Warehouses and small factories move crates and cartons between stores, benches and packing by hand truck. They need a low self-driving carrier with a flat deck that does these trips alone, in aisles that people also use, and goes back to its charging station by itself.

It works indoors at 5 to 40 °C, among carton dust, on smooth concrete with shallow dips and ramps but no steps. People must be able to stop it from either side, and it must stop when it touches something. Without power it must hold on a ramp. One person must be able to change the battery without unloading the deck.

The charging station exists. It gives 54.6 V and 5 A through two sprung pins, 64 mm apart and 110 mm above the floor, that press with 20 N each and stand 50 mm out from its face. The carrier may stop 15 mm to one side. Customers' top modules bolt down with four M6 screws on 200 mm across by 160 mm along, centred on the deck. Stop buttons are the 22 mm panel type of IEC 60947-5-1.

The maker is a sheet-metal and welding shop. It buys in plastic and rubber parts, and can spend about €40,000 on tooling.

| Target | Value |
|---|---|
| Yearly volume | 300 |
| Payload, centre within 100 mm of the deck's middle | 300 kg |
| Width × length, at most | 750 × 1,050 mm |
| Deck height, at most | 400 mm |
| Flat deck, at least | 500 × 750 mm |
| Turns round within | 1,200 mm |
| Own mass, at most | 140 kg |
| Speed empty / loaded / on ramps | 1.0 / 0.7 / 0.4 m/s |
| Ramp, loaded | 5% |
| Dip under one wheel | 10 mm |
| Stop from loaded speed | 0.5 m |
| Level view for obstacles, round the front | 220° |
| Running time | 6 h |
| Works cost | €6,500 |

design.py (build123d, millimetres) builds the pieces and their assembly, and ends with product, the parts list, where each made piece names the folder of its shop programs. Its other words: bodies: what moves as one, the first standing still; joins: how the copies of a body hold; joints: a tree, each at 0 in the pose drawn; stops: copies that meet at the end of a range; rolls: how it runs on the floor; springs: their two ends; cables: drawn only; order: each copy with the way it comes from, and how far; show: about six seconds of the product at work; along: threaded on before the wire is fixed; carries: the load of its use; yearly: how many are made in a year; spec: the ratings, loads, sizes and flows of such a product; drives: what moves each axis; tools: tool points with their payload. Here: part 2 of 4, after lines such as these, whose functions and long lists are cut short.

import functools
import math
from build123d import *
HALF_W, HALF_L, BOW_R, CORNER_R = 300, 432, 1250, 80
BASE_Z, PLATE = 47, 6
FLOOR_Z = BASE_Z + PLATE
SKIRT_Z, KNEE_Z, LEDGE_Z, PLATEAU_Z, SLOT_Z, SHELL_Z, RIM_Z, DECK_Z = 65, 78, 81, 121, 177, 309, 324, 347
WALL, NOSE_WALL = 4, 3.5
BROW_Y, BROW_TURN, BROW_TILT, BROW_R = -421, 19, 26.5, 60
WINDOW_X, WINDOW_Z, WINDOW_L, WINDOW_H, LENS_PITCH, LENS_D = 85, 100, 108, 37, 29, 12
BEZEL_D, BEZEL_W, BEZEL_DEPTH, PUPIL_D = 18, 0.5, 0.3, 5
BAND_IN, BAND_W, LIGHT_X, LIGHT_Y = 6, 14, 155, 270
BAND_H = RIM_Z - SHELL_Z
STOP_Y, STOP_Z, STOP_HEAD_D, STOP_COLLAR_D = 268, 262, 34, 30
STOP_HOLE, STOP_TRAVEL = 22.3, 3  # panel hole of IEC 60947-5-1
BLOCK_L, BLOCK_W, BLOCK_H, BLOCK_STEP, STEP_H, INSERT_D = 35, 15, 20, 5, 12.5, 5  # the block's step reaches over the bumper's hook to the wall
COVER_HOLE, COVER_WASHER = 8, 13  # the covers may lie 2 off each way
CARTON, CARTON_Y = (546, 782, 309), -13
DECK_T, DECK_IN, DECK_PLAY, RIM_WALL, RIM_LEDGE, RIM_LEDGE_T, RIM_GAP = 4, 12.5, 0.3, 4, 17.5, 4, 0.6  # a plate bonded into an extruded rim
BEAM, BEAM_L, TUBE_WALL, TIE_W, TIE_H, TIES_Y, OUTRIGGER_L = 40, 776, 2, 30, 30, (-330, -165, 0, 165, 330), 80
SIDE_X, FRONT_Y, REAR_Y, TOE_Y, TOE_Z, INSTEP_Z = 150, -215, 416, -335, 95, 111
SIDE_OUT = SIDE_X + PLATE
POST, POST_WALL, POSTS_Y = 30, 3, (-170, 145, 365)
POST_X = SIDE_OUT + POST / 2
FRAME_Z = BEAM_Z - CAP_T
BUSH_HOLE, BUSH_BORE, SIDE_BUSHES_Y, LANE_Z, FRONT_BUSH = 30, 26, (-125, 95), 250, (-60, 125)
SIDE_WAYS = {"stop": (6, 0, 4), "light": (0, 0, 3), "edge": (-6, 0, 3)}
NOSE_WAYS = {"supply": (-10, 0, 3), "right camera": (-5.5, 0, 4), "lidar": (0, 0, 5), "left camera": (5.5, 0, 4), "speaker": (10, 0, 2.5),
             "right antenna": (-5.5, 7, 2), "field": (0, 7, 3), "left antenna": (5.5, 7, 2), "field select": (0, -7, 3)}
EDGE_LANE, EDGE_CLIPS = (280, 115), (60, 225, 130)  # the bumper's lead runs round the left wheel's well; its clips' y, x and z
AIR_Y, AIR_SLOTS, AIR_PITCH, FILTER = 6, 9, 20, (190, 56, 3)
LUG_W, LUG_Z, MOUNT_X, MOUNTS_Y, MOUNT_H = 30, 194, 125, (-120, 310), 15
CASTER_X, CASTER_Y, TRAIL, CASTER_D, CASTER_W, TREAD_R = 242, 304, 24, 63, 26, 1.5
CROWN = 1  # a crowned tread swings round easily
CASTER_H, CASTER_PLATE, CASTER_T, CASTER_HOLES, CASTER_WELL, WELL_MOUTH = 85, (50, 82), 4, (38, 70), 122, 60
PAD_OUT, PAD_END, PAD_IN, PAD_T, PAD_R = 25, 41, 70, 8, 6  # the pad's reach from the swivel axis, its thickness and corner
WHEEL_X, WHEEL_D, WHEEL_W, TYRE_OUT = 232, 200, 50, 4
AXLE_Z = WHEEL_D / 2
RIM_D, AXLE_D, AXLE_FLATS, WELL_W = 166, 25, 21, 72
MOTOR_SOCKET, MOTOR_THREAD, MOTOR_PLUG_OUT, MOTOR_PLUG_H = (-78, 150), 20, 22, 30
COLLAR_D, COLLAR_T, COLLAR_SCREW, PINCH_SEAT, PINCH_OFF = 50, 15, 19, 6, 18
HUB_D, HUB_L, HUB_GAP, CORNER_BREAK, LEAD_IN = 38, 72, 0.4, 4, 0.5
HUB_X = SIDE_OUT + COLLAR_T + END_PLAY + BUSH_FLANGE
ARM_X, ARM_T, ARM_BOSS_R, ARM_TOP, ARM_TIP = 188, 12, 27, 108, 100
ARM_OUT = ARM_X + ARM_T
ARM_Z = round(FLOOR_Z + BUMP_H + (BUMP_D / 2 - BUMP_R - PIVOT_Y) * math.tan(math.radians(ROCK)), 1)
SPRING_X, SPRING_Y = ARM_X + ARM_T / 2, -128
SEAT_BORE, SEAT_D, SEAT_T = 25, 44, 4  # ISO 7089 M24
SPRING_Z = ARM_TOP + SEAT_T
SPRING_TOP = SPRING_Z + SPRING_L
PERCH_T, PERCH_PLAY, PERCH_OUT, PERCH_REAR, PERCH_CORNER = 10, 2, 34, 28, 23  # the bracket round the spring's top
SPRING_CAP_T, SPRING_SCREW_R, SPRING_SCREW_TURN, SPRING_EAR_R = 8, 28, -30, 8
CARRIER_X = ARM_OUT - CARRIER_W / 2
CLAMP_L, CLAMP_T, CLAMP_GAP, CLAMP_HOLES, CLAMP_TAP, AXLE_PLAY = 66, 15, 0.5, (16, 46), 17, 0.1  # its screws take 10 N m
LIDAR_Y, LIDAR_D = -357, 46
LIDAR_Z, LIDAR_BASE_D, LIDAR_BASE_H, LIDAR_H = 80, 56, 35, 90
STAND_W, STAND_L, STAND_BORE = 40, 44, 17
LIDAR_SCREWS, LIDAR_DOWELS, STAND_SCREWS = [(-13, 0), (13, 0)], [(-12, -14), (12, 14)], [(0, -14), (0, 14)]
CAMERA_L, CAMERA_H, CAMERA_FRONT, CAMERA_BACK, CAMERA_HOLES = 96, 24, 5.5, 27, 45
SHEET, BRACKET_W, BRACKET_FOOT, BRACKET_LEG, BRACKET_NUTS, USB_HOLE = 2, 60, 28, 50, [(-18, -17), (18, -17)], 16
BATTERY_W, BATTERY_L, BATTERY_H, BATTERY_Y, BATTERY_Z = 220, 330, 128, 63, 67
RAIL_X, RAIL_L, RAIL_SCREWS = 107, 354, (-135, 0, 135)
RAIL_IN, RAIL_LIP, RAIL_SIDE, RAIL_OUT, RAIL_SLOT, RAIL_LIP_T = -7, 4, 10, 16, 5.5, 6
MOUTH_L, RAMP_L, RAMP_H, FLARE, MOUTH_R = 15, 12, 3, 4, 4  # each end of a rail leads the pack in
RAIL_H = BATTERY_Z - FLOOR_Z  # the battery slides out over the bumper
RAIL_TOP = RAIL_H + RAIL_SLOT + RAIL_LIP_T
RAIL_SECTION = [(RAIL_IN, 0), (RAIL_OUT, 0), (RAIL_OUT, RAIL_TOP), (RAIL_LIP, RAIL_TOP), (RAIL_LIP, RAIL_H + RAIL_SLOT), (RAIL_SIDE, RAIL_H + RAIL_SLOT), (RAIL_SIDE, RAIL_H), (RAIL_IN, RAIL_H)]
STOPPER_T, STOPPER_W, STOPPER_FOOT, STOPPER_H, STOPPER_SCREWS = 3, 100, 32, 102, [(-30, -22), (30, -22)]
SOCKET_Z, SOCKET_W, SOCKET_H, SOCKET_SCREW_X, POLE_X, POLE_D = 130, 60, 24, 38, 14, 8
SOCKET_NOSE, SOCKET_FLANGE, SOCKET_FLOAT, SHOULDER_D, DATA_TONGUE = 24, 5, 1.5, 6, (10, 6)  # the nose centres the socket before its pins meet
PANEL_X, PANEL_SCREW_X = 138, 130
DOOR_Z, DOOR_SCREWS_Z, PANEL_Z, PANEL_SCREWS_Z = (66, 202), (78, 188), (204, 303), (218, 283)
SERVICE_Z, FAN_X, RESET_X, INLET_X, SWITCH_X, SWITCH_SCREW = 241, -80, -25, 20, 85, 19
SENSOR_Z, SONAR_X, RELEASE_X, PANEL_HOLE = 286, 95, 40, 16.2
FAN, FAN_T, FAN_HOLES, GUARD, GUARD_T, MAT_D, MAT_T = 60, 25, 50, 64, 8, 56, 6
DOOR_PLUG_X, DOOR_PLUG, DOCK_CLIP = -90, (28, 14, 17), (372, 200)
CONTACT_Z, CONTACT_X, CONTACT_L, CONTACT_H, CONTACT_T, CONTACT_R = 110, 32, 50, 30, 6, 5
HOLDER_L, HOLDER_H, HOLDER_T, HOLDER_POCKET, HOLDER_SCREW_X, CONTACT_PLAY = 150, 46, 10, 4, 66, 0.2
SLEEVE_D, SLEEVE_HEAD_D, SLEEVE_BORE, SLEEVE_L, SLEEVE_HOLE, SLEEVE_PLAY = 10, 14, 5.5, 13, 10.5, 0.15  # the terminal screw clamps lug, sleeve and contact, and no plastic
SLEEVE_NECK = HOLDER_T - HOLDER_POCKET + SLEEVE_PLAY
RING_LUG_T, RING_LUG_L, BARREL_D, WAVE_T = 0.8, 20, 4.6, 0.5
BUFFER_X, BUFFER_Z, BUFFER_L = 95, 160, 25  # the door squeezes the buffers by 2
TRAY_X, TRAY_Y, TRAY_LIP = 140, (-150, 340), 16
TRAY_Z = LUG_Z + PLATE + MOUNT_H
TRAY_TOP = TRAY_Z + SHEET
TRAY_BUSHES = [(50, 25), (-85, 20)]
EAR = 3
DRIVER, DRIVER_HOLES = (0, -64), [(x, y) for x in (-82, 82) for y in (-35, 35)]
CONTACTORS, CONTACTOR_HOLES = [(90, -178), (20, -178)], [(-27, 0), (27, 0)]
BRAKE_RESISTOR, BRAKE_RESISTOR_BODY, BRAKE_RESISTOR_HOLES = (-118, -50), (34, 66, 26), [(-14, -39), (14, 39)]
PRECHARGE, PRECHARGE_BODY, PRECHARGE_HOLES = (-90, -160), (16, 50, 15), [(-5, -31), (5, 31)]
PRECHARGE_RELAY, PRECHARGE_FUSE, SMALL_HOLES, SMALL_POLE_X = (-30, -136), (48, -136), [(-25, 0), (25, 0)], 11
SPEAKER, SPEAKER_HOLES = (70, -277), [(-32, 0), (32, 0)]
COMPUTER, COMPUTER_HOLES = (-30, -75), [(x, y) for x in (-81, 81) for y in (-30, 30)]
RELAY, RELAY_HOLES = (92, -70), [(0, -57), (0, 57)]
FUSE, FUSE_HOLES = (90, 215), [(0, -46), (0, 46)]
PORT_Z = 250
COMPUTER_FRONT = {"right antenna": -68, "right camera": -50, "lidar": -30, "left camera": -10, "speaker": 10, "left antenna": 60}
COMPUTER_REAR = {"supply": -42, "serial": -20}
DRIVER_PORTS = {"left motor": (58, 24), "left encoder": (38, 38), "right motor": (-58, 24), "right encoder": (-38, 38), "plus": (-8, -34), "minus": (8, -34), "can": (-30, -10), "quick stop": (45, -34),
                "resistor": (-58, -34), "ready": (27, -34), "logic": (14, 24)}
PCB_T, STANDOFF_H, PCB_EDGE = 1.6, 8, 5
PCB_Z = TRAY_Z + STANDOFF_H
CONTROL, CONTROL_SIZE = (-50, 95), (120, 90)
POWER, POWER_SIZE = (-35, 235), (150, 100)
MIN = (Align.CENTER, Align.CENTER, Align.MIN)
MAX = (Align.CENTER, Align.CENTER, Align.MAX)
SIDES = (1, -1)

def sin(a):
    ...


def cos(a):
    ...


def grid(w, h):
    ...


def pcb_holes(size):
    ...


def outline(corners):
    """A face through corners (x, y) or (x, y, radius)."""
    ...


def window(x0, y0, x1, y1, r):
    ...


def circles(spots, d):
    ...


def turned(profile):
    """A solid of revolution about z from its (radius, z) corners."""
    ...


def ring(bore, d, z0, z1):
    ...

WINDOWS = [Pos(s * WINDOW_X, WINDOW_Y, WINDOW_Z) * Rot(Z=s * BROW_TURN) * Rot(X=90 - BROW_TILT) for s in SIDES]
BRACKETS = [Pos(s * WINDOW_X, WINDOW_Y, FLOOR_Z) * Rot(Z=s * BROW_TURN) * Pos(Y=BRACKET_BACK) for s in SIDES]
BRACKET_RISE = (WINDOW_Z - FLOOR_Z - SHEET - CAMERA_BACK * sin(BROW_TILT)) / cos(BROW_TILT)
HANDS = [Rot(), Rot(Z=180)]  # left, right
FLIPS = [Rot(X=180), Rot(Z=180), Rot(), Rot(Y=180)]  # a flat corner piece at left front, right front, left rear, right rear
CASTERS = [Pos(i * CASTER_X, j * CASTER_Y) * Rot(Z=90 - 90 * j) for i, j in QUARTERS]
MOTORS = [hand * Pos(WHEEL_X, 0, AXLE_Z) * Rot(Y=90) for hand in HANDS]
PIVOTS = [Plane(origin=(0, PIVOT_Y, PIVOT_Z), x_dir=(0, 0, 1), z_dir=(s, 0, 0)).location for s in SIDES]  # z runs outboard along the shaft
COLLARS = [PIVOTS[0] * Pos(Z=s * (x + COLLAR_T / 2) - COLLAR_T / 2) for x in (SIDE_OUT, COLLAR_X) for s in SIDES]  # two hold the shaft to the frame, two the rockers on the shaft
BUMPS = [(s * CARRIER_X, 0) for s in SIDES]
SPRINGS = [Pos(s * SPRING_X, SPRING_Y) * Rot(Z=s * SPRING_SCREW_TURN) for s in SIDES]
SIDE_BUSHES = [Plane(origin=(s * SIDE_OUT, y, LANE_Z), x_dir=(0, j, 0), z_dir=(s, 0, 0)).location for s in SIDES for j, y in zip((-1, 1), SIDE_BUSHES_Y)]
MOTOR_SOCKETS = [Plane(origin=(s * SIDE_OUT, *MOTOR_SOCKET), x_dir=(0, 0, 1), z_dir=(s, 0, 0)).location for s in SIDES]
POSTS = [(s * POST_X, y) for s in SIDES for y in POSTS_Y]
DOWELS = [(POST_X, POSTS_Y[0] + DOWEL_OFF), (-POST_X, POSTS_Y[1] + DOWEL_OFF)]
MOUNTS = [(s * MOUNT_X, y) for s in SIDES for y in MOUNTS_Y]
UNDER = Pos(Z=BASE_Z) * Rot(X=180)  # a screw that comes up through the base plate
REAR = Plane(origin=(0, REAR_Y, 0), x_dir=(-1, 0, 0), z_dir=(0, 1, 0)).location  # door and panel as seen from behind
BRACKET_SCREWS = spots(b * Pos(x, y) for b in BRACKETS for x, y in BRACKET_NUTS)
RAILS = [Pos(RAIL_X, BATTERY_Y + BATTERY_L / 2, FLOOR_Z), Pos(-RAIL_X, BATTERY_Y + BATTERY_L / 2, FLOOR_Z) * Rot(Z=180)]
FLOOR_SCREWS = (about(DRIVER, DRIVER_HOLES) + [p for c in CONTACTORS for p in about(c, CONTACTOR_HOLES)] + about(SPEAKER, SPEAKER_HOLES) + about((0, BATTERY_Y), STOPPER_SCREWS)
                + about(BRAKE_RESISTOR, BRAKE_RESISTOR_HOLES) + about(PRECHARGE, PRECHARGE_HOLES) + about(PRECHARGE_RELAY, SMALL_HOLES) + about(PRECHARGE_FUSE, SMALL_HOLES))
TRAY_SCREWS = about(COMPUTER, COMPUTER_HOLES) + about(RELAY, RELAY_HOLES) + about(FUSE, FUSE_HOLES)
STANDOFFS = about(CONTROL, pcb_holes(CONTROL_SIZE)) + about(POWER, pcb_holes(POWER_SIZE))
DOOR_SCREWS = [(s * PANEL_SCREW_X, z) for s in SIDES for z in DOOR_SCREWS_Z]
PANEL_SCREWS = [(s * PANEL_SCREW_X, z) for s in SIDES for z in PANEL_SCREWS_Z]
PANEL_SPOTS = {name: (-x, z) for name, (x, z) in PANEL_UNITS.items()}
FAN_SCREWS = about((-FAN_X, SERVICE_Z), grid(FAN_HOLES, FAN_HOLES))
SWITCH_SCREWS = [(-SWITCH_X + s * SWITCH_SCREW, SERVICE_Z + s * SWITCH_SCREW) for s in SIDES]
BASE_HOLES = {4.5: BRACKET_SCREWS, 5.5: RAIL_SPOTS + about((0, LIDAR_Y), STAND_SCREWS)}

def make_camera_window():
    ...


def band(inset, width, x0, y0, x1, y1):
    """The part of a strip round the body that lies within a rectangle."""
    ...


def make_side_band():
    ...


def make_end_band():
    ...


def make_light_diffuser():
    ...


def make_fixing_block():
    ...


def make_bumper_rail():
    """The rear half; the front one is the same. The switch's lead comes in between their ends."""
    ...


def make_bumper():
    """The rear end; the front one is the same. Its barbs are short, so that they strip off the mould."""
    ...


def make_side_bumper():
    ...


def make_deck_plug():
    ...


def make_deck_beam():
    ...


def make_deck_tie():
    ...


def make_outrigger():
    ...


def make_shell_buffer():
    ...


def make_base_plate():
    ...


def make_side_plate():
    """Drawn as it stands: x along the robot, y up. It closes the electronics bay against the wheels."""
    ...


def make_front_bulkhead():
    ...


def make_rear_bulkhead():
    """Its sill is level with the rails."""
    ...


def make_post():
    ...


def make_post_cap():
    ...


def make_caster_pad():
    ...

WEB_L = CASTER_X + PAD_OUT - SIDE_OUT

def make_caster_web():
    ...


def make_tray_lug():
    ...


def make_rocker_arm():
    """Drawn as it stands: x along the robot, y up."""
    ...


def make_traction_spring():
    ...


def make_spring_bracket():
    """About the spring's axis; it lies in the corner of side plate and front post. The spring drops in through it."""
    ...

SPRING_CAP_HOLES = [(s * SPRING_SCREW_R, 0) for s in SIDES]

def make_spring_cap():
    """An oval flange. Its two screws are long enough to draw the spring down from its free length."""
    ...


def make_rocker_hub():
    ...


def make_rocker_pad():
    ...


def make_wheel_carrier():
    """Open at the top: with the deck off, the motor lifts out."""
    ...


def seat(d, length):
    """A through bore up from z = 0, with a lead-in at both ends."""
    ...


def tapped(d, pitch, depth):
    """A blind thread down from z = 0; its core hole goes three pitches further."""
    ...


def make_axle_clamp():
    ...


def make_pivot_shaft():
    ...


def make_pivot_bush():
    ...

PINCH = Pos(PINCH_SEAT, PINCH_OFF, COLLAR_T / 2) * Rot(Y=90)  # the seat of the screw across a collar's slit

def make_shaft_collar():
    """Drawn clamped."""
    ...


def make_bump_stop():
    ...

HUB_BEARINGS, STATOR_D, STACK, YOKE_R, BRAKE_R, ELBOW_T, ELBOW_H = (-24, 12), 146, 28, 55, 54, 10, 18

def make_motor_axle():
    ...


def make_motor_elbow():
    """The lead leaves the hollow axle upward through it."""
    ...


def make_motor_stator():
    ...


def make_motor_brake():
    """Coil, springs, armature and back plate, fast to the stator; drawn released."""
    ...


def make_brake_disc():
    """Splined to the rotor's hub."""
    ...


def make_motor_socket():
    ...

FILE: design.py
def make_motor_plug():
    """Angled: its lead comes in along x."""
    with BuildPart() as plug:
        add(turned([(11.5, 5), (13.5, 5), (13.5, 15), (12, 15), (12, MOTOR_PLUG_OUT + 9, 3), (0, MOTOR_PLUG_OUT + 9), (0, 13), (11.5, 13)]))
        with Locations(Pos(Z=MOTOR_PLUG_OUT) * Rot(Y=90)):
            Cylinder(6.5, MOTOR_PLUG_H, align=MIN)
    return plug.part


def make_motor_encoder():
    with BuildPart() as encoder:
        add(ring(30, 76, -9, -3))
    return encoder.part


def make_motor_rotor():
    with BuildPart() as rotor:
        add(turned([(0, 30), (28, 30, 2), (31, 26), (70, 26), (73, 29), (RIM_D / 2, 29), (RIM_D / 2, -23), (77, -23), (77, 22), (29, 22), (29, 12), (23.5, 12), (23.5, 24), (20, 24), (20, 26), (0, 26)]))
        with Locations((0, 0, 27)), PolarLocations(50, 6):  # cooling ribs
            Box(42, 5, 3)
    return rotor.part


def make_motor_magnets():
    with BuildPart() as magnets:
        add(ring(151, 154, -STACK / 2, STACK / 2))
        with PolarLocations(75, 40):
            Box(2.4, 10, STACK)
    return magnets.part


def make_motor_cover():
    with BuildPart() as cover:
        add(turned([(17.5, -30), (30, -30), (33, -27), (RIM_D / 2, -27), (RIM_D / 2, -23), (77, -23), (77, -21), (72, -21), (72, -23), (29, -23), (29, -12), (23.5, -12), (23.5, -24), (20, -24), (20, -25), (17.5, -25)]))
        with Locations((0, 0, -27)), PolarLocations(79, 8):  # its screws' heads
            Cylinder(3, 2.5, align=MAX)
    return cover.part


def make_motor_seal():
    with BuildPart() as seal:
        lip = AXLE_D / 2 - 0.6  # drawn unstretched
        add(turned([(17.5, -30), (17.5, -25), (15.5, -25), (15.5, -28), (14.5, -28), (14.5, -25), (13, -25), (lip, -26), (13, -28), (13, -30)]))
    return seal.part


def make_bearing_inner():
    with BuildPart() as race:
        add(ring(AXLE_D, 32, 0, 12))
    return race.part


def make_bearing_outer():
    with BuildPart() as race:
        add(ring(32.2, 47, 0, 12))
    return race.part


def make_tyre():
    with BuildPart() as tyre:
        with Locations((0, 0, TYRE_OUT)):
            add(turned([(RIM_D / 2, -WHEEL_W / 2), (WHEEL_D / 2, -WHEEL_W / 2, 15), (WHEEL_D / 2, WHEEL_W / 2, 15), (RIM_D / 2, WHEEL_W / 2)]))
    return tyre.part


# ---- Caster, about its swivel axis, standing on z = 0
RACE_Z = CASTER_H - CASTER_T - 8


def make_caster_plate():
    with BuildPart() as plate:
        with BuildSketch(Plane.XY.offset(CASTER_H)):
            RectangleRounded(*CASTER_PLATE, PAD_R)
            add(circles(grid(*CASTER_HOLES), 6.6), mode=Mode.SUBTRACT)
        extrude(amount=-CASTER_T)
        with Locations((0, 0, RACE_Z)):  # ball race and kingpin
            add(turned([(0, 8), (24, 8), (24, 0, 3), (7, 0), (7, -6), (12, -6), (12, -9), (0, -9)]))
    return plate.part


def make_caster_fork():
    with BuildPart() as fork:
        with Locations((0, 0, RACE_Z - 0.02)):
            add(turned([(7.05, 0), (26, 0, 2), (26, -8), (12.5, -8), (12.5, -5.9), (7.05, -5.9)]))
        with BuildSketch(Plane.YZ.offset(CASTER_W / 2 + 1), Plane.YZ.offset(-CASTER_W / 2 - 4)):
            add(outline([(-18, RACE_Z - 7), (TRAIL - 6, 49), (TRAIL - 6, 21, 2), (TRAIL + 6, 21, 2), (TRAIL + 6, 53), (18, RACE_Z - 7)]))
        extrude(amount=3)
        with Locations((0, TRAIL, CASTER_D / 2)):
            Cylinder(4, CASTER_W + 11, rotation=(0, 90, 0))
    return fork.part


def make_caster_wheel():
    with BuildPart() as wheel:
        r, w = CASTER_D / 2, CASTER_W / 2
        with BuildSketch(Plane.XZ) as section:
            with BuildLine():
                Polyline((r - CROWN, w), (8, w), (8, w + 0.9), (4.03, w + 0.9), (4.03, -w - 0.9), (8, -w - 0.9), (8, -w), (r - CROWN, -w))
                ThreePointArc((r - CROWN, -w), (r, 0), (r - CROWN, w))
            make_face()
            fillet(section.vertices().group_by(Axis.X)[-1], TREAD_R)
        revolve(axis=Axis.Z)
    return wheel.part


# ---- Sensors
STAND_H = LIDAR_Z - FLOOR_Z


def make_lidar_stand():
    with BuildPart() as stand:
        with BuildSketch():
            RectangleRounded(STAND_W, STAND_L, CORNER_BREAK)
            add(circles(LIDAR_SCREWS, 4.5), mode=Mode.SUBTRACT)
        extrude(amount=STAND_H)
        extrude(circles(LIDAR_SCREWS, 8), amount=STAND_BORE, mode=Mode.SUBTRACT)
        with Locations(*LIDAR_DOWELS):
            add(seat(4, STAND_H), mode=Mode.SUBTRACT)
        with Locations(*[Pos(x, y) * Rot(X=180) for x, y in STAND_SCREWS]):
            add(tapped(5, 0.8, 12), mode=Mode.SUBTRACT)
    return stand.part


def make_lidar():
    with BuildPart() as lidar:
        add(turned([(0, 0), (LIDAR_BASE_D / 2, 0), (LIDAR_BASE_D / 2, LIDAR_BASE_H, 2), (LIDAR_D / 2, LIDAR_BASE_H), (LIDAR_D / 2, LIDAR_H, 3), (0, LIDAR_H)]))
        with Locations((0, LIDAR_BASE_D / 2, 14)):  # sockets for Ethernet, supply, field output and field select
            Box(30, 12, 14)
        extrude(circles(LIDAR_SCREWS, 4) + circles(LIDAR_DOWELS, 4.04), amount=8, mode=Mode.SUBTRACT)
    return lidar.part


def make_camera():
    """About the middle of its window's outer face."""
    with BuildPart() as camera:
        with BuildSketch(Plane.XY.offset(-CAMERA_BACK)):
            SlotOverall(CAMERA_L, CAMERA_H)
        extrude(amount=CAMERA_BACK - CAMERA_FRONT)
        with Locations((0, 0, -CAMERA_BACK)):
            Box(12, 6, 6, align=MAX)  # USB-C plug
            with GridLocations(CAMERA_HOLES, 0, 2, 1):
                Cylinder(1.5, 6, align=MIN, mode=Mode.SUBTRACT)
    return camera.part


def make_lens():
    with BuildPart() as lens:
        add(turned([(0, 0), (LENS_D / 2 + 1, 0), (LENS_D / 2 + 1, 2.2, 1), (PUPIL_D / 2, 2.2), (PUPIL_D / 2, 1), (0, 1)]))
    return lens.part


def bent_section(points, t):
    """A sheet's section: its inner face runs through points, turning left at each, on a radius of one thickness."""
    ways = [(Vector(b) - Vector(a)).normalized() for a, b in zip(points, points[1:])]
    outs = [Vector(w.Y, -w.X) for w in ways]
    shifts = [outs[0]] + [(a + b) / (1 + a.dot(b)) for a, b in zip(outs, outs[1:])] + [outs[-1]]
    far = [tuple(Vector(p) + s * t)[:2] for p, s in zip(points, shifts)]
    with_radius = lambda row, r: [row[0]] + [(*p, r) for p in row[1:-1]] + [row[-1]]
    return outline(with_radius(points, t) + with_radius(far, 2 * t)[::-1])


def make_camera_bracket():
    leg = Plane(Pos(Z=SHEET) * Rot(X=90 - BROW_TILT) * Pos(Y=BRACKET_RISE))
    with BuildPart() as bracket:
        with BuildSketch(Plane.YZ):
            add(bent_section([(-BRACKET_FOOT, SHEET), (0, SHEET), (BRACKET_LEG * sin(BROW_TILT), SHEET + BRACKET_LEG * cos(BROW_TILT))], SHEET))
        extrude(amount=BRACKET_W / 2, both=True)
        extrude(circles(BRACKET_NUTS, 5.4), amount=SHEET, mode=Mode.SUBTRACT)
        with BuildSketch(leg):
            Circle(USB_HOLE / 2)
            with GridLocations(CAMERA_HOLES, 0, 2, 1):
                Circle(1.7)
        extrude(amount=-SHEET, mode=Mode.SUBTRACT)
    return bracket.part


# ---- Battery and rear
def make_battery():
    """About the middle of its front lower edge."""
    with BuildPart() as battery:
        with BuildSketch(Plane.XZ):
            add(window(-BATTERY_W / 2, 0, BATTERY_W / 2, BATTERY_H, 4))
            Rectangle(BATTERY_W + 13, 5, align=(Align.CENTER, Align.MIN))  # runners
        extrude(amount=-BATTERY_L)
        with BuildSketch(Plane.YZ):  # the nose rides up the rails' ramps
            add(outline([(0, 0), (8, 0), (0, 2)]))
        extrude(amount=BATTERY_W, both=True, mode=Mode.SUBTRACT)
        for s in SIDES:
            extrude(outline([(s * (BATTERY_W / 2 + x), y) for x, y in ((3, 0), (7, 0), (7, 16))]), amount=5, dir=(0, 0, 1), mode=Mode.SUBTRACT)
        mouth = Plane.XZ.shift_origin((0, 0, SOCKET_Z - BATTERY_Z))
        with BuildSketch(mouth):
            Rectangle(SOCKET_W + 0.6, SOCKET_H + 0.6)
        extrude(amount=STOPPER_T - SOCKET_NOSE - 2, mode=Mode.SUBTRACT)
        with BuildSketch(mouth):
            Rectangle(SOCKET_W + 5, SOCKET_H + 5)
        extrude(amount=-3, taper=45, mode=Mode.SUBTRACT)
        with BuildSketch(mouth):  # power sleeves and data contacts
            add(circles([(s * POLE_X, 0) for s in SIDES], POLE_D))
            Rectangle(*DATA_TONGUE)
        extrude(amount=-SOCKET_NOSE - 12, mode=Mode.SUBTRACT)
        with BuildSketch(mouth):  # room for the screws' tips
            add(circles([(s * SOCKET_SCREW_X, 0) for s in SIDES], 9))
        extrude(amount=-4, mode=Mode.SUBTRACT)
        with Locations((0, BATTERY_L, BATTERY_H / 2 + 25)):  # folded pull ring
            Torus(17, 3, rotation=(90, 0, 0))
    return battery.part


def rail_ramp(end):
    """The ramps of floor and lip, seen from the side: x along the rail, y up."""
    rows = [(RAIL_L / 2 + 6, RAMP_H), (RAIL_L / 2 - MOUTH_L, RAMP_H), (RAIL_L / 2 - MOUTH_L - RAMP_L, 0)]
    return [(end * y, RAIL_H - rise) for y, rise in rows] + [(end * y, RAIL_H + RAIL_SLOT + rise) for y, rise in rows[::-1]]


def rail_mouth(end):
    """The flare of the side, seen from above; it runs out past the rail."""
    slope, inner = FLARE / (MOUTH_L - MOUTH_R), RAIL_L / 2 - MOUTH_L
    return [(RAIL_SIDE + FLARE + 6 * slope, end * (RAIL_L / 2 + 6)), (RAIL_SIDE - MOUTH_R * slope, end * inner, MOUTH_R), (RAIL_IN - 6, end * inner), (RAIL_IN - 6, end * (RAIL_L / 2 + 6))]


def make_battery_rail():
    with BuildPart() as rail:
        with BuildSketch(Plane.XZ):
            add(outline(RAIL_SECTION))
        extrude(amount=RAIL_L / 2, both=True)
        with BuildSketch(Plane.YZ.offset(RAIL_SIDE)):
            add([outline(rail_ramp(end)) for end in SIDES])
        extrude(amount=RAIL_IN - RAIL_SIDE, mode=Mode.SUBTRACT)
        with BuildSketch(Plane.XY.offset(RAIL_H - RAMP_H)):
            add([outline(rail_mouth(end)) for end in SIDES])
        extrude(amount=RAIL_TOP, mode=Mode.SUBTRACT)
        extrude(circles([(0, y) for y in RAIL_SCREWS], 5), amount=RAIL_H, mode=Mode.SUBTRACT)
    return rail.part


SOCKET_WINDOW = (SOCKET_W + 2 * SOCKET_FLOAT + 1, SOCKET_H + 2 * SOCKET_FLOAT + 1)


def make_socket_bracket():
    with BuildPart() as bracket:
        with BuildSketch(Plane.YZ):
            add(bent_section([(-STOPPER_FOOT, STOPPER_T), (-STOPPER_T, STOPPER_T), (-STOPPER_T, STOPPER_H)], STOPPER_T))
        extrude(amount=STOPPER_W / 2, both=True)
        extrude(circles(STOPPER_SCREWS, 4.5), amount=STOPPER_T, mode=Mode.SUBTRACT)
        with BuildSketch(Plane.XZ.shift_origin((0, 0, SOCKET_Z - FLOOR_Z))):
            RectangleRounded(*SOCKET_WINDOW, 1)
            with GridLocations(2 * SOCKET_SCREW_X, 0, 2, 1):
                Circle(2)
        extrude(amount=STOPPER_T, mode=Mode.SUBTRACT)
    return bracket.part


def make_battery_socket():
    """z = 0 is its flange's seat; its nose points to -z."""
    with BuildPart() as socket:
        add(ears(2 * SOCKET_SCREW_X + 20, SOCKET_H + 12, [(s * SOCKET_SCREW_X, 0) for s in SIDES], SOCKET_FLANGE, SHOULDER_D + 2 * SOCKET_FLOAT))
        Box(SOCKET_W, SOCKET_H, SOCKET_NOSE, align=MAX)
        chamfer(socket.edges().group_by(Axis.Z)[0], 2)
        Box(*DATA_TONGUE, SOCKET_NOSE + 8, align=MAX)
        Box(SOCKET_W - 6, SOCKET_H, 14, align=MIN)
        with GridLocations(2 * POLE_X, 0, 2, 1):
            add(make_socket_pin(), mode=Mode.SUBTRACT)
    return socket.part


def make_socket_pin():
    r = POLE_D / 2
    return turned([(0, 14), (2 * r, 14), (2 * r, 11), (r, 11), (r, -SOCKET_NOSE - 12), (r - 1, -SOCKET_NOSE - 14), (0, -SOCKET_NOSE - 14)])


def make_socket_screw_with_shoulder():
    """It tightens on its shoulder and leaves the socket free to float."""
    grip = SOCKET_FLANGE + 0.1
    return screw([(SHOULDER_D / 2, 0), (SHOULDER_D / 2, grip), (7, grip), (7, grip + 3, 1)], 4, 4, grip + 3, 3)


def make_battery_door():
    with BuildPart() as door:
        with BuildSketch():
            add(window(-PANEL_X, DOOR_Z[0], PANEL_X, DOOR_Z[1], 3))
            add(circles(DOOR_SCREWS + [(s * BUFFER_X, BUFFER_Z) for s in SIDES], 5.5), mode=Mode.SUBTRACT)
            add(circles([(s * HOLDER_SCREW_X, CONTACT_Z) for s in SIDES], 4.5), mode=Mode.SUBTRACT)
            add(circles([(s * CONTACT_X, CONTACT_Z) for s in SIDES], 22), mode=Mode.SUBTRACT)
        extrude(amount=SHEET)
    return door.part


def grille(width):
    """The slots before the fan."""
    with BuildSketch(mode=Mode.PRIVATE) as slots:
        for row in range(-3, 4):
            with Locations((0, 7 * row)):
                SlotOverall(round(2 * math.sqrt((FAN / 2 - 3) ** 2 - (7 * row) ** 2)), width)
    return slots.sketch


def make_service_panel():
    with BuildPart() as panel:
        with BuildSketch():
            add(window(-PANEL_X, PANEL_Z[0], PANEL_X, PANEL_Z[1], 3))
            add(circles(PANEL_SCREWS, 5.5) + circles(FAN_SCREWS + SWITCH_SCREWS, 4.5), mode=Mode.SUBTRACT)
            add(circles(PANEL_SPOTS.values(), PANEL_HOLE) + circles([(-SWITCH_X, SERVICE_Z)], 28), mode=Mode.SUBTRACT)
            with Locations((-FAN_X, SERVICE_Z)):
                add(grille(4), mode=Mode.SUBTRACT)
        extrude(amount=SHEET)
    return panel.part


def make_contact_holder():
    with BuildPart() as holder:
        with BuildSketch():
            RectangleRounded(HOLDER_L, HOLDER_H, CORNER_BREAK)
            add(circles([(s * CONTACT_X, 0) for s in SIDES], SLEEVE_HOLE) + circles([(s * HOLDER_SCREW_X, 0) for s in SIDES], 4), mode=Mode.SUBTRACT)
        extrude(amount=HOLDER_T)
        with BuildSketch(Plane.XY.offset(HOLDER_T)):
            with GridLocations(2 * CONTACT_X, 0, 2, 1):
                RectangleRounded(CONTACT_L + 2 * CONTACT_PLAY, CONTACT_H + 2 * CONTACT_PLAY, CONTACT_R)
        extrude(amount=-HOLDER_POCKET, mode=Mode.SUBTRACT)
    return holder.part


def make_dock_contact():
    with BuildPart() as contact:
        with BuildSketch():
            RectangleRounded(CONTACT_L, CONTACT_H, CONTACT_R)
            Circle(2.5, mode=Mode.SUBTRACT)
        extrude(amount=CONTACT_T)
    return contact.part


def make_terminal_sleeve():
    """z = 0 bears on the contact. Its head keeps the contact in the holder, and lifts the lug clear of the door."""
    bore, r, head = SLEEVE_BORE / 2, SLEEVE_D / 2, SLEEVE_HEAD_D / 2
    with BuildPart() as sleeve:
        add(turned([(bore, 0), (r - LEAD_IN, 0), (r, LEAD_IN), (r, SLEEVE_NECK), (head, SLEEVE_NECK), (head, SLEEVE_L), (bore, SLEEVE_L)]))
    return sleeve.part


def make_ring_lug():
    with BuildPart() as lug:
        with BuildSketch():
            Circle(5)
            Rectangle(RING_LUG_L - 6, 4, align=(Align.MIN, Align.CENTER))
            Circle(2.65, mode=Mode.SUBTRACT)
        extrude(amount=RING_LUG_T)
        with Locations(Pos(RING_LUG_L, 0, BARREL_D / 2) * Rot(Y=90)):
            Cylinder(BARREL_D / 2, 9, align=MAX)
    return lug.part


def make_door_plug():
    with BuildPart() as plug:
        Box(*DOOR_PLUG, align=MAX)
        with Locations((6, DOOR_PLUG[1] / 2, -11)):  # latch
            Box(12, 4, 6)
    return plug.part


def make_battery_buffer():
    with BuildPart() as buffer:
        add(turned([(2.5, 0), (12.5, 0), (12.5, -BUFFER_L, 2), (0, -BUFFER_L), (0, -10), (2.5, -10)]))
    return buffer.part


# ---- Electrics
def make_electronics_tray():
    with BuildPart() as tray:
        with BuildSketch(Plane.XZ.offset(-TRAY_Y[1])):
            x = TRAY_X - SHEET
            add(bent_section([(-x, TRAY_LIP), (-x, SHEET), (x, SHEET), (x, TRAY_LIP)], SHEET))
        extrude(amount=TRAY_Y[1] - TRAY_Y[0])
        extrude([c for d, places in TRAY_HOLES.items() for c in circles(places, d)], amount=SHEET, mode=Mode.SUBTRACT)
    return tray.part


TRAY_HOLES = {4.5: MOUNTS, 5.4: TRAY_SCREWS, 4.2: STANDOFFS, BUSH_HOLE: TRAY_BUSHES}


def bare_board(size):
    with BuildPart(mode=Mode.PRIVATE) as board:
        with BuildSketch():
            Rectangle(*size)
            add(circles(pcb_holes(size), 3.2), mode=Mode.SUBTRACT)
        extrude(amount=PCB_T)
    return board.part


def make_control_board():
    return bare_board(CONTROL_SIZE)


def make_power_board():
    return bare_board(POWER_SIZE)


def ears(w, h, holes, t=EAR, d=4.5):
    """A unit's mounting flange, for M4 screws."""
    with BuildPart(mode=Mode.PRIVATE) as flange:
        with BuildSketch():
            RectangleRounded(w, h, 4)
            add(circles(holes, d), mode=Mode.SUBTRACT)
        extrude(amount=t)
    return flange.part


DRIVER_H, PLUG_H, COMPUTER_L, RELAY_L, CONTACTOR_H, FUSE_H, SMALL_H = 31, 10, 120, 100, 58, 30, 26


def make_servo_driver():
    with BuildPart() as driver:
        add(ears(176, 97, DRIVER_HOLES))
        Box(150, 97, DRIVER_H, align=MIN)
        with Locations(*[(x, y, DRIVER_H) for x, y in DRIVER_PORTS.values()]):
            Box(14, 12, PLUG_H, align=MIN)
        with Locations((30, -8, DRIVER_H)), GridLocations(8, 0, 8, 1):  # fins
            Box(2, 30, 6, align=MIN)
    return driver.part


def make_computer():
    with BuildPart() as computer:
        add(ears(174, 80, COMPUTER_HOLES))
        Box(150, COMPUTER_L, 44, align=MIN)
        with Locations((0, 0, 44)), GridLocations(10, 0, 15, 1):  # fins
            Box(2.5, COMPUTER_L, 8, align=MIN)
        for ports, end in ((COMPUTER_FRONT, -1), (COMPUTER_REAR, 1)):
            with Locations(*[(x, end * COMPUTER_L / 2, PORT_Z - TRAY_TOP) for x in ports.values()]):
                Box(13, 2 * PLUG_H, 9)
    return computer.part


def make_safety_relay():
    with BuildPart() as relay:
        add(ears(30, 126, RELAY_HOLES))
        Box(45, RELAY_L, 52, align=MIN)
        with Locations((0, 0, PORT_Z - TRAY_TOP)):  # terminal strips
            Box(40, RELAY_L + 4, 26)
    return relay.part


def make_contactor():
    with BuildPart() as contactor:
        add(ears(66, 26, CONTACTOR_HOLES))
        Cylinder(20, CONTACTOR_H - 8, align=MIN)
        with GridLocations(20, 0, 2, 1):  # main studs
            Cylinder(4, CONTACTOR_H, align=MIN)
        with Locations((0, -13)):  # plug of the coil and the mirror contact
            Box(9, 7, CONTACTOR_H, align=MIN)
    return contactor.part


def make_resistor(body, holes):
    with BuildPart() as resistor:
        add(ears(2 * holes[1][0] + 12, 2 * holes[1][1] + 10, holes))
        Box(*body, align=MIN)
        with Locations((0, 0, body[2])), GridLocations(body[0] / 4, 0, 3, 1):  # ribs
            Box(1.5, body[1], 3, mode=Mode.SUBTRACT)
    return resistor.part


def make_precharge_relay():
    with BuildPart() as relay:
        add(ears(60, 24, SMALL_HOLES))
        Box(36, 24, SMALL_H - 6, align=MIN)
        with GridLocations(SMALL_POLE_X, 0, 3, 1):  # two tabs, and between them the plug of the coil and the mirror contact
            Box(6, 8, SMALL_H, align=MIN)
    return relay.part


def make_precharge_fuse():
    with BuildPart() as holder:
        add(ears(60, 18, SMALL_HOLES))
        Box(36, 18, SMALL_H - 8, align=MIN)
        with GridLocations(2 * SMALL_POLE_X, 0, 2, 1):
            Cylinder(3, SMALL_H, align=MIN)
    return holder.part


def make_air_filter():
    with BuildPart() as mat:
        with BuildSketch():
            RectangleRounded(*FILTER[:2], 6)
        extrude(amount=-FILTER[2])
    return mat.part


def make_fuse_holder():
    with BuildPart() as holder:
        add(ears(28, 104, FUSE_HOLES))
        Box(28, 76, FUSE_H - 8, align=MIN)
        Box(14, 30, FUSE_H - 3, align=MIN)
        with GridLocations(0, 50, 1, 2):
            Cylinder(4, FUSE_H, align=MIN)
    return holder.part


def make_speaker():
    with BuildPart() as speaker:
        add(ears(76, 20, SPEAKER_HOLES))
        add(turned([(0, 0), (25, 0), (25, 5), (14, 13), (14, 20), (0, 20)]))
        add(turned([(0, 0), (22, 0), (8, 8), (0, 8)]), mode=Mode.SUBTRACT)
    return speaker.part


def make_fan():
    with BuildPart() as fan:
        with BuildSketch():
            RectangleRounded(FAN, FAN, 4)
            Circle(FAN / 2 - 1.5, mode=Mode.SUBTRACT)
            add(circles(grid(FAN_HOLES, FAN_HOLES), 4.3), mode=Mode.SUBTRACT)
        extrude(amount=-FAN_T)
        Cylinder(12, 23, align=MAX)
        with Locations((0, 0, -12)), PolarLocations(20, 7):
            Box(19, 1.5, 18, rotation=(40, 0, 0))
    return fan.part


def make_fan_filter():
    """Its front snaps off to give the mat."""
    with BuildPart() as guard:
        add(ears(GUARD, GUARD, grid(FAN_HOLES, FAN_HOLES), GUARD_T))
        Cylinder(MAT_D / 2, MAT_T, align=MIN, mode=Mode.SUBTRACT)
        extrude(grille(5), amount=GUARD_T, mode=Mode.SUBTRACT)
    return guard.part


def make_filter_mat():
    with BuildPart() as mat:
        Cylinder(MAT_D / 2, MAT_T, align=MIN)
    return mat.part


SWITCH_L = 52


def make_main_switch():
    with BuildPart() as switch:
        with BuildSketch():
            RectangleRounded(50, 50, 4)
        extrude(amount=-SWITCH_L + 8)
        with GridLocations(24, 0, 2, 1):
            Cylinder(4, SWITCH_L, align=MAX)
        add(ring(12.1, 27, 0, 6))
        add(turned([(0, 0), (6.05, 0), (6.05, -3), (9.1, -3), (9.1, -8.1), (0, -8.1)]), mode=Mode.SUBTRACT)
        extrude(circles([(s * SWITCH_SCREW, s * SWITCH_SCREW) for s in SIDES], 4), amount=-10, mode=Mode.SUBTRACT)
    return switch.part


def make_switch_knob():
    with BuildPart() as knob:
        add(turned([(0, -8.05), (9, -8.05), (9, -3.05), (6, -3.05), (6, 6.1), (13, 6.1), (13, 10), (0, 10)]))
        with BuildSketch(Plane.XY.offset(10)):
            SlotOverall(25, 8, rotation=90)
        extrude(amount=14)
    return knob.part


def make_reset_button():
    with BuildPart() as button:
        add(turned([(0, 1.5), (6, 1.5), (7, 2.5), (10, 2.5, 1), (10, 0), (8, 0), (8, -18), (5, -18), (5, -24), (0, -24)]))
    return button.part


def make_panel_sensor():
    with BuildPart() as sensor:
        add(turned([(0, 2), (7, 2), (7, 3), (10, 3, 1), (10, 0), (8, 0), (8, -18), (5, -18), (5, -24), (0, -24)]))
    return sensor.part


def make_charge_inlet():
    with BuildPart() as inlet:
        add(turned([(0, -4), (6.5, -4), (6.5, 7), (8, 7), (8, 2), (10, 2), (10, 0), (8, 0), (8, -18), (5, -18), (5, -24), (0, -24)]))
        with Locations((0, 0, -4)), GridLocations(6, 0, 2, 1):
            Cylinder(1, 8, align=MIN)
    return inlet.part

# The stop button's z points out of the shell's outer face
def make_stop_collar():
    with BuildPart() as collar:
        add(turned([(0, -16), (11, -16), (11, 0), (STOP_COLLAR_D / 2, 0), (STOP_COLLAR_D / 2, 5, 1), (11.2, 5), (11.2, 1), (5.1, 1), (5.1, -5), (7, -5), (7, -12), (0, -12)]))
    return collar.part


def make_stop_head():
    with BuildPart() as head:
        add(turned([(0, 18), (STOP_HEAD_D / 2, 18, 4), (STOP_HEAD_D / 2, 9, 1.5), (11, 9), (11, 1 + STOP_TRAVEL), (5, 1 + STOP_TRAVEL), (5, -5), (6.5, -5), (6.5, -8), (0, -8)]))
    return head.part


STOP_DEPTH, SHELL_PLUG = 54, 8


def make_stop_contacts():
    with BuildPart() as block:
        Cylinder(15, 14, align=MAX)
        with Locations((0, 0, -14)):
            Box(30, 40, STOP_DEPTH - SHELL_PLUG - WALL - 14, align=MAX)
            Box(9, 15, STOP_DEPTH - WALL - 14, align=MAX)  # plug
        Cylinder(11, 14, align=MAX, mode=Mode.SUBTRACT)
    return block.part


LIGHT_PLUG = (HALF_W - BAND_IN - BAND_W - 2 - SHELL_PLUG, LIGHT_Y + 12)


def make_light_strip():
    with BuildPart() as strip:
        extrude(band(BAND_IN + BAND_W, 2, LIGHT_X + 5, LIGHT_Y + 5, HALF_L, HALF_L), amount=5, both=True)
        with Locations((*LIGHT_PLUG, 0)):  # plug
            Box(SHELL_PLUG + 1, 10, 6, align=(Align.MIN, Align.CENTER, Align.CENTER))
    return strip.part


def make_antenna():
    with BuildPart() as antenna:
        Box(80, 18, 1.5, align=MIN)
        Box(8, 8, 5, align=MIN)
    return antenna.part


def make_cable_bush(plate, ways=None):
    """Open, or with a web that closes round each of its cables."""
    r, barb = BUSH_HOLE / 2, -plate - 0.3
    with BuildPart() as bush:
        add(turned([(BUSH_BORE / 2, 2, 1), (r + 3, 2), (r + 3, 0), (r - 0.1, 0), (r - 0.1, barb), (r + 0.4, barb), (r - 1, barb - 3), (BUSH_BORE / 2, barb - 3)]))
        if ways:
            with BuildSketch():
                Circle(BUSH_BORE / 2)
                add([c for x, y, d in ways.values() for c in circles([(x, y)], d)], mode=Mode.SUBTRACT)
            extrude(amount=-3)
    return bush.part


CLIP_LANES = (5.5, 10.5)  # how far its two cables run from the post


def make_cable_clip():
    with BuildPart() as clip:
        Box(20, 20, 2, align=MIN)
        Box(9, 8, 15, align=MIN)
        with Locations((0, 0, 3)):
            Box(5, 8, 10, align=MIN, mode=Mode.SUBTRACT)
            Box(2.5, 8, 12, align=MIN, mode=Mode.SUBTRACT)  # the cables snap in here
    return clip.part


def make_tray_mount():
    with BuildPart() as mount:
        add(turned([(0, -PLATE), (2, -PLATE), (2, 0), (7.5, 0), (7.5, MOUNT_H), (2, MOUNT_H), (2, MOUNT_H - 7), (0, MOUNT_H - 7)]))
    return mount.part


def make_carton():
    with BuildPart() as carton:
        Box(*CARTON, align=MIN)
        with Locations((0, 0, WALL)):
            Box(*[size - 2 * WALL for size in CARTON], align=MIN, mode=Mode.SUBTRACT)
    return carton.part


# ---- Standard parts
SOCKET_HEADS = {3: (5.5, 2.5), 4: (7, 3), 5: (8.5, 4), 6: (10, 5), 8: (13, 6)}  # across, key
BUTTON_HEADS = {3: (5.7, 1.65, 2), 4: (7.6, 2.2, 2.5), 5: (9.5, 2.75, 3), 8: (14, 4.4, 5)}  # across, high, key


def screw(head, d, length, high, key):
    with BuildPart(mode=Mode.PRIVATE) as part:
        add(turned([(0, -length), (0.4 * d, -length), (d / 2, 0.1 * d - length), (d / 2, 0), *head, (0, high)]))
        with BuildSketch(Plane.XY.offset(high)):
            RegularPolygon(key / 2, 6, major_radius=False)
        extrude(amount=-0.55 * min(high, d), mode=Mode.SUBTRACT)
    return part.part


@functools.cache
def make_socket_screw(d, length):
    across, key = SOCKET_HEADS[d]
    return screw([(across / 2, 0), (across / 2, 0.9 * d), (across / 2 - 0.1 * d, d)], d, length, d, key)


@functools.cache
def make_button_screw(d, length):
    across, high, key = BUTTON_HEADS[d]
    return screw([(across / 2, 0), (across / 2, 0.15 * high), (0.42 * across, 0.55 * high), (0.62 * key, high)], d, length, high, key)


def make_cover_screw():
    with BuildPart() as part:
        add(ring(4, COVER_WASHER, 0, 1))
        with Locations((0, 0, 1)):
            add(make_button_screw(4, 25))
    return part.part


def make_nut(d, flats, high):
    with BuildPart() as nut:
        with BuildSketch():
            RegularPolygon(flats / 2, 6, major_radius=False, rotation=30)
            Circle(d / 2, mode=Mode.SUBTRACT)
        extrude(amount=high)
    return nut.part


def make_clinch_nut(d, shank, across, high):
    return turned([(d / 2, -0.9), (shank / 2, -0.9), (shank / 2, 0), (across / 2, 0), (across / 2, high), (d / 2, high)])


def make_blind_nut():
    return turned([(3, -2.3), (4.35, -2.3), (4.35, 0), (5.5, 0), (5.5, 10.5, 1), (0, 10.5), (0, 9), (3, 9)])


def make_headed_insert():
    return turned([(2, -8), (INSERT_D / 2, -8), (INSERT_D / 2, 0), (4, 0), (4, 1), (2, 1)])


def make_dowel(d, length):
    return turned([(0, 0), (0.4 * d, 0), (d / 2, 0.1 * d), (d / 2, length - 0.1 * d), (0.4 * d, length), (0, length)])


THIN_NUT, NUT_M4_H = 8, 3.2
BAND_Z = SHELL_Z + BAND_H / 2
TIE_Z = DECK_Z - DECK_T - TIE_H / 2
CLAMP_Z = AXLE_Z + AXLE_FLATS / 2
SOCKET = Pos(0, BATTERY_Y - STOPPER_T, SOCKET_Z) * Rot(X=90)
OUTSIDE = REAR * Pos(Z=SHEET)
TERMINALS = [OUTSIDE * Pos(s * CONTACT_X, CONTACT_Z, HOLDER_T - HOLDER_POCKET) * Rot(X=180) for s in SIDES]  # z runs in from the contact's back

if __name__ == "__main__":
    side_plate, post, post_cap, caster_pad, caster_web, tray_lug = make_side_plate(), make_post(), make_post_cap(), make_caster_pad(), make_caster_web(), make_tray_lug()
    caster_plate, caster_fork, caster_wheel = make_caster_plate(), make_caster_fork(), make_caster_wheel()
    axle, stator, encoder, rotor, magnets = make_motor_axle(), make_motor_stator(), make_motor_encoder(), make_motor_rotor(), make_motor_magnets()
    cover, seal, inner, outer, tyre = make_motor_cover(), make_motor_seal(), make_bearing_inner(), make_bearing_outer(), make_tyre()
    brake, brake_disc, elbow, motor_socket, motor_plug = make_motor_brake(), make_brake_disc(), make_motor_elbow(), make_motor_socket(), make_motor_plug()
    arm, hub, rocker_pad, carrier, clamp = make_rocker_arm(), make_rocker_hub(), make_rocker_pad(), make_wheel_carrier(), make_axle_clamp()
    pivot_bush, collar, bump_stop = make_pivot_bush(), make_shaft_collar(), make_bump_stop()
    spring, spring_seat, spring_bracket, spring_cap = make_traction_spring(), ring(SEAT_BORE, SEAT_D, 0, SEAT_T), make_spring_bracket(), make_spring_cap()
    bumper_rail, sleeve, ring_lug, wave_washer = make_bumper_rail(), make_terminal_sleeve(), make_ring_lug(), ring(5.3, 10, 0, WAVE_T)
    camera, lens, bracket, pane, rail = make_camera(), make_lens(), make_camera_bracket(), make_camera_window(), make_battery_rail()
    contactor, cable_bush, mount, contact, buffer = make_contactor(), make_cable_bush(PLATE, SIDE_WAYS), make_tray_mount(), make_dock_contact(), make_battery_buffer()
    block, side_band, end_band, diffuser, strip = make_fixing_block(), make_side_band(), make_end_band(), make_light_diffuser(), make_light_strip()
    stop_collar, stop_head, stop_contacts, antenna = make_stop_collar(), make_stop_head(), make_stop_contacts(), make_antenna()
    bumper, side_bumper, button, sensor = make_bumper(), make_side_bumper(), make_reset_button(), make_panel_sensor()
    beam, tie, outrigger, deck_plug, socket_pin = make_deck_beam(), make_deck_tie(), make_outrigger(), make_deck_plug(), make_socket_pin()
    thin_nut, nut_m4, clinch_m4, blind_nut, standoff = make_nut(16, 24, THIN_NUT), make_nut(4, 7, NUT_M4_H), make_clinch_nut(4, 5.4, 7.9, 2), make_blind_nut(), ring(3, 4.2, 0, STANDOFF_H)
    insert_m3, insert_m4, dowel_4, dowel_6 = ring(3, 4, -4, 0), make_headed_insert(), make_dowel(4, 16), make_dowel(6, 14)
    cover_screw, shoulder_screw = make_cover_screw(), make_socket_screw_with_shoulder()
    tray_bush, clip, shell_buffer = make_cable_bush(SHEET), make_cable_clip(), make_shell_buffer()
    assembly = Compound(children=[
        Pos(Z=BASE_Z) * make_base_plate(),  # Base plate-1
        *[Plane.YZ.offset(x).location * side_plate for x in (SIDE_X, -SIDE_OUT)],  # Side plate
        Plane.XZ.offset(-FRONT_Y - PLATE).location * make_front_bulkhead(),  # Front bulkhead-1
        Plane.XZ.offset(-REAR_Y).location * make_rear_bulkhead(),  # Rear bulkhead-1
        *[Pos(x, y, FLOOR_Z) * post for x, y in POSTS],  # Post
        *[Pos(x, y, FRAME_Z) * post_cap for x, y in POSTS],  # Post cap
        *[Pos(s * (SIDE_OUT + WEB_L / 2), CASTER_Y - PAD_IN + PLATE / 2, (FLOOR_Z + CASTER_H) / 2) * Rot(X=90) * caster_web for s in SIDES],  # Caster web
        *[Pos(Z=CASTER_H + PAD_T / 2) * flip * Pos(CASTER_X, CASTER_Y) * caster_pad for flip in FLIPS[2:]],  # Caster pad
        *[Pos(x, y, LUG_Z) * Rot(Z=0 if x > 0 else 180) * tray_lug for x, y in MOUNTS],  # Tray lug
        *[Pos(Z=SPRING_TOP - PERCH_T / 2) * flip * Pos(SPRING_X, SPRING_Y) * spring_bracket for flip in FLIPS[2:]],  # Spring bracket
        *[Pos(Z=FLOOR_Z) * hand * bumper_rail for hand in HANDS],  # Bumper rail
        *[Pos(x, y, FRAME_Z) * dowel_6 for x, y in DOWELS],  # Deck dowel
        *[place * caster_plate for place in CASTERS],  # Caster plate
        *[place * caster_fork for place in CASTERS],  # Caster fork
        *[place * Pos(0, TRAIL, CASTER_D / 2) * Rot(Y=90) * caster_wheel for place in CASTERS],  # Caster wheel
        *[place * Pos(x, y, CASTER_H - CASTER_T) * Rot(X=180) * make_socket_screw(6, 12) for place in CASTERS for x, y in grid(*CASTER_HOLES)],  # Caster screw
        *[place * axle for place in MOTORS],  # Motor axle
        *[place * stator for place in MOTORS],  # Motor stator
        *[place * encoder for place in MOTORS],  # Motor encoder
        *[place * brake for place in MOTORS],  # Motor brake
        *[place * brake_disc for place in MOTORS],  # Brake disc
        *[place * elbow for place in MOTORS],  # Motor elbow
        *[place * rotor for place in MOTORS],  # Motor rotor
        *[place * magnets for place in MOTORS],  # Motor magnets
        *[place * cover for place in MOTORS],  # Motor cover
        *[place * seal for place in MOTORS],  # Motor seal
        *[place * Pos(Z=z) * inner for place in MOTORS for z in HUB_BEARINGS],  # Bearing inner ring
        *[place * Pos(Z=z) * outer for place in MOTORS for z in HUB_BEARINGS],  # Bearing outer ring
        *[place * tyre for place in MOTORS],  # Tyre
        *[place * motor_socket for place in MOTOR_SOCKETS],  # Motor socket
        *[place * motor_plug for place in MOTOR_SOCKETS],  # Motor plug
        PIVOTS[0] * make_pivot_shaft(),  # Pivot shaft-1
        *[place * collar for place in COLLARS],  # Shaft collar
        *[place * PINCH * make_socket_screw(6, 16) for place in COLLARS],  # Pinch screw
        *[place * Pos(s * COLLAR_SCREW, 0, SIDE_X) * Rot(X=180) * make_socket_screw(5, 16) for place in PIVOTS for s in SIDES],  # Collar screw
        *[Plane.YZ.offset(x).location * arm for x in (ARM_X, -ARM_OUT)],  # Rocker arm
        *[place * Pos(Z=HUB_X) * hub for place in PIVOTS],  # Rocker hub
        *[place * end * pivot_bush for place in PIVOTS for end in (Pos(Z=HUB_X) * Rot(X=180), Pos(Z=HUB_X + HUB_L))],  # Pivot bush
        *[Pos(s * CASTER_X, -CASTER_Y, CASTER_H) * hand * rocker_pad for s, hand in zip(SIDES, HANDS)],  # Rocker pad
        *[hand * Pos(CARRIER_X, 0, ARM_Z) * carrier for hand in HANDS],  # Wheel carrier
        *[hand * Pos(CARRIER_X, 0, CLAMP_Z) * clamp for hand in HANDS],  # Axle clamp
        *[hand * Pos(CARRIER_X + x, y, CLAMP_Z + CLAMP_T) * make_socket_screw(6, 30) for hand in HANDS for x, y in grid(*CLAMP_HOLES)],  # Clamp screw
        *[Pos(x, y, FLOOR_Z) * bump_stop for x, y in BUMPS],  # Bump stop
        *[place * Pos(Z=SPRING_TOP) * Rot(X=180) * bump_stop for place in SPRINGS],  # Bump stop
        *[place * Pos(Z=ARM_TOP) * spring_seat for place in SPRINGS],  # Spring seat
        *[place * Pos(Z=SPRING_Z) * spring for place in SPRINGS],  # Traction spring
        *[place * Pos(Z=SPRING_TOP) * spring_cap for place in SPRINGS],  # Spring cap
        *[place * Pos(x, y, SPRING_TOP + SPRING_CAP_T) * make_socket_screw(6, 30) for place in SPRINGS for x, y in SPRING_CAP_HOLES],  # Spring screw
        Pos(0, LIDAR_Y, FLOOR_Z) * make_lidar_stand(),  # Lidar stand-1
        Pos(0, LIDAR_Y, LIDAR_Z) * make_lidar(),  # Lidar-1
        *[Pos(x, LIDAR_Y + y, LIDAR_Z - 11) * dowel_4 for x, y in LIDAR_DOWELS],  # Lidar dowel
        *[Pos(x, LIDAR_Y + y, FLOOR_Z + STAND_BORE) * Rot(X=180) * make_socket_screw(4, 16) for x, y in LIDAR_SCREWS],  # Lidar screw
        *[Pos(x, y) * UNDER * make_button_screw(5, 16) for x, y in BASE_HOLES[5.5]],  # Base screw
        *[place * camera for place in WINDOWS],  # Depth camera
        *[place * Pos(x, 0, -CAMERA_FRONT) * lens for place in WINDOWS for x in (-LENS_PITCH, LENS_PITCH)],  # Infrared lens
        *[place * Pos(Z=-CAMERA_FRONT) * lens for place in WINDOWS],  # Colour lens
        *[place * bracket for place in BRACKETS],  # Camera bracket
        *[place * Pos(s * CAMERA_HOLES / 2, 0, -CAMERA_BACK - SHEET) * Rot(X=180) * make_button_screw(3, 6) for place in WINDOWS for s in SIDES],  # Camera screw
        *[Pos(x, y, FLOOR_Z + SHEET) * clinch_m4 for x, y in BRACKET_SCREWS],  # Bracket nut
        *[Pos(x, y) * UNDER * make_button_screw(4, 10) for x, y in BRACKET_SCREWS],  # Bracket screw
        *[place * rail for place in RAILS],  # Battery rail
        Pos(0, BATTERY_Y, BATTERY_Z) * make_battery(),  # Battery-1
        Pos(0, BATTERY_Y, FLOOR_Z) * make_socket_bracket(),  # Socket bracket-1
        SOCKET * make_battery_socket(),  # Battery socket-1
        *[SOCKET * Pos(s * POLE_X) * socket_pin for s in SIDES],  # Socket pin
        *[SOCKET * Pos(s * SOCKET_SCREW_X) * shoulder_screw for s in SIDES],  # Socket screw
        Pos(*DRIVER, FLOOR_Z) * make_servo_driver(),  # Servo driver-1
        *[Pos(x, y, FLOOR_Z) * contactor for x, y in CONTACTORS],  # Contactor
        Pos(*BRAKE_RESISTOR, FLOOR_Z) * make_resistor(BRAKE_RESISTOR_BODY, BRAKE_RESISTOR_HOLES),  # Brake resistor-1
        Pos(*PRECHARGE, FLOOR_Z) * make_resistor(PRECHARGE_BODY, PRECHARGE_HOLES),  # Precharge resistor-1
        Pos(*PRECHARGE_RELAY, FLOOR_Z) * make_precharge_relay(),  # Precharge relay-1
        Pos(*PRECHARGE_FUSE, FLOOR_Z) * make_precharge_fuse(),  # Precharge fuse-1
        Pos(*SPEAKER, FLOOR_Z) * make_speaker(),  # Speaker-1
        Pos(0, AIR_Y, BASE_Z) * make_air_filter(),  # Air filter-1
        *[Pos(x, y, FLOOR_Z + EAR) * make_button_screw(4, 8) for x, y in FLOOR_SCREWS],  # Floor screw
        *[place * cable_bush for place in SIDE_BUSHES],  # Cable bush
        Pos(FRONT_BUSH[0], FRONT_Y, FRONT_BUSH[1]) * Rot(X=90) * make_cable_bush(PLATE, NOSE_WAYS),  # Nose bush-1
        *[Pos(x, y, TRAY_TOP) * tray_bush for x, y in TRAY_BUSHES],  # Tray bush
        *[Pos(s * (POST_X + POST / 2), y, LANE_Z) * Rot(Y=s * 90) * clip for s in SIDES for y in POSTS_Y[:2]],  # Cable clip
        Pos(-SIDE_X, *DOCK_CLIP) * Rot(Y=90) * Rot(Z=90) * clip,  # Cable clip
        Pos(EDGE_LANE[0], EDGE_CLIPS[0], FLOOR_Z) * clip,  # Cable clip
        Pos(EDGE_CLIPS[1], EDGE_LANE[1], FLOOR_Z) * Rot(Z=90) * clip,  # Cable clip
        Pos(SIDE_OUT, EDGE_LANE[1], EDGE_CLIPS[2]) * Rot(Y=90) * Rot(Z=90) * clip,  # Cable clip
        *[Pos(x, y, LUG_Z + PLATE) * mount for x, y in MOUNTS],  # Tray mount
        Pos(Z=TRAY_Z) * make_electronics_tray(),  # Electronics tray-1
        *[Pos(x, y, TRAY_TOP) * make_button_screw(4, 8) for x, y in MOUNTS],  # Tray screw
        *[Pos(x, y, TRAY_Z) * Rot(X=180) * clinch_m4 for x, y in TRAY_SCREWS],  # Tray nut
        *[Pos(x, y, TRAY_Z) * standoff for x, y in STANDOFFS],  # Standoff
        Pos(*COMPUTER, TRAY_TOP) * make_computer(),  # Computer-1
        Pos(*RELAY, TRAY_TOP) * make_safety_relay(),  # Safety relay-1
        Pos(*FUSE, TRAY_TOP) * make_fuse_holder(),  # Main fuse-1
        *[Pos(x, y, TRAY_TOP + EAR) * make_button_screw(4, 8) for x, y in TRAY_SCREWS],  # Unit screw
        Pos(*CONTROL, PCB_Z) * make_control_board(),  # Control board-1
        Pos(*POWER, PCB_Z) * make_power_board(),  # Power board-1
        *[Pos(x, y, PCB_Z + PCB_T) * make_button_screw(3, 6) for x, y in STANDOFFS],  # Board screw
        REAR * make_service_panel(),  # Service panel-1
        REAR * Pos(-FAN_X, SERVICE_Z) * make_fan(),  # Fan-1
        REAR * Pos(-SWITCH_X, SERVICE_Z) * make_main_switch(),  # Main switch-1
        REAR * Pos(-SWITCH_X, SERVICE_Z) * make_switch_knob(),  # Switch knob-1
        *[OUTSIDE * Pos(x, z) * make_button_screw(4, 10) for x, z in SWITCH_SCREWS],  # Switch screw
        OUTSIDE * Pos(-FAN_X, SERVICE_Z) * make_fan_filter(),  # Fan filter-1
        OUTSIDE * Pos(-FAN_X, SERVICE_Z) * make_filter_mat(),  # Filter mat-1
        *[OUTSIDE * Pos(x, z, GUARD_T) * make_button_screw(4, 40) for x, z in FAN_SCREWS],  # Fan screw
        *[REAR * Pos(x, z, -FAN_T - NUT_M4_H) * nut_m4 for x, z in FAN_SCREWS],  # Fan nut
        OUTSIDE * Pos(*PANEL_SPOTS["reset"]) * button,  # Reset button-1
        OUTSIDE * Pos(*PANEL_SPOTS["release"]) * button,  # Release button-1
        OUTSIDE * Pos(*PANEL_SPOTS["inlet"]) * make_charge_inlet(),  # Charge inlet-1
        *[OUTSIDE * Pos(*PANEL_SPOTS[name]) * sensor for name in ("left sonar", "right sonar")],  # Sonar
        OUTSIDE * Pos(*PANEL_SPOTS["dock receiver"]) * sensor,  # Dock receiver-1
        *[REAR * Pos(x, z, -THIN_NUT) * thin_nut for x, z in PANEL_SPOTS.values()],  # Panel nut
        REAR * make_battery_door(),  # Battery door-1
        *[OUTSIDE * Pos(x, z) * make_button_screw(5, 8) for x, z in PANEL_SCREWS + DOOR_SCREWS],  # Rear screw
        *[REAR * Pos(s * BUFFER_X, BUFFER_Z) * buffer for s in SIDES],  # Battery buffer
        *[OUTSIDE * Pos(s * BUFFER_X, BUFFER_Z) * make_button_screw(5, 10) for s in SIDES],  # Buffer screw
        OUTSIDE * Pos(Y=CONTACT_Z) * make_contact_holder(),  # Contact holder-1
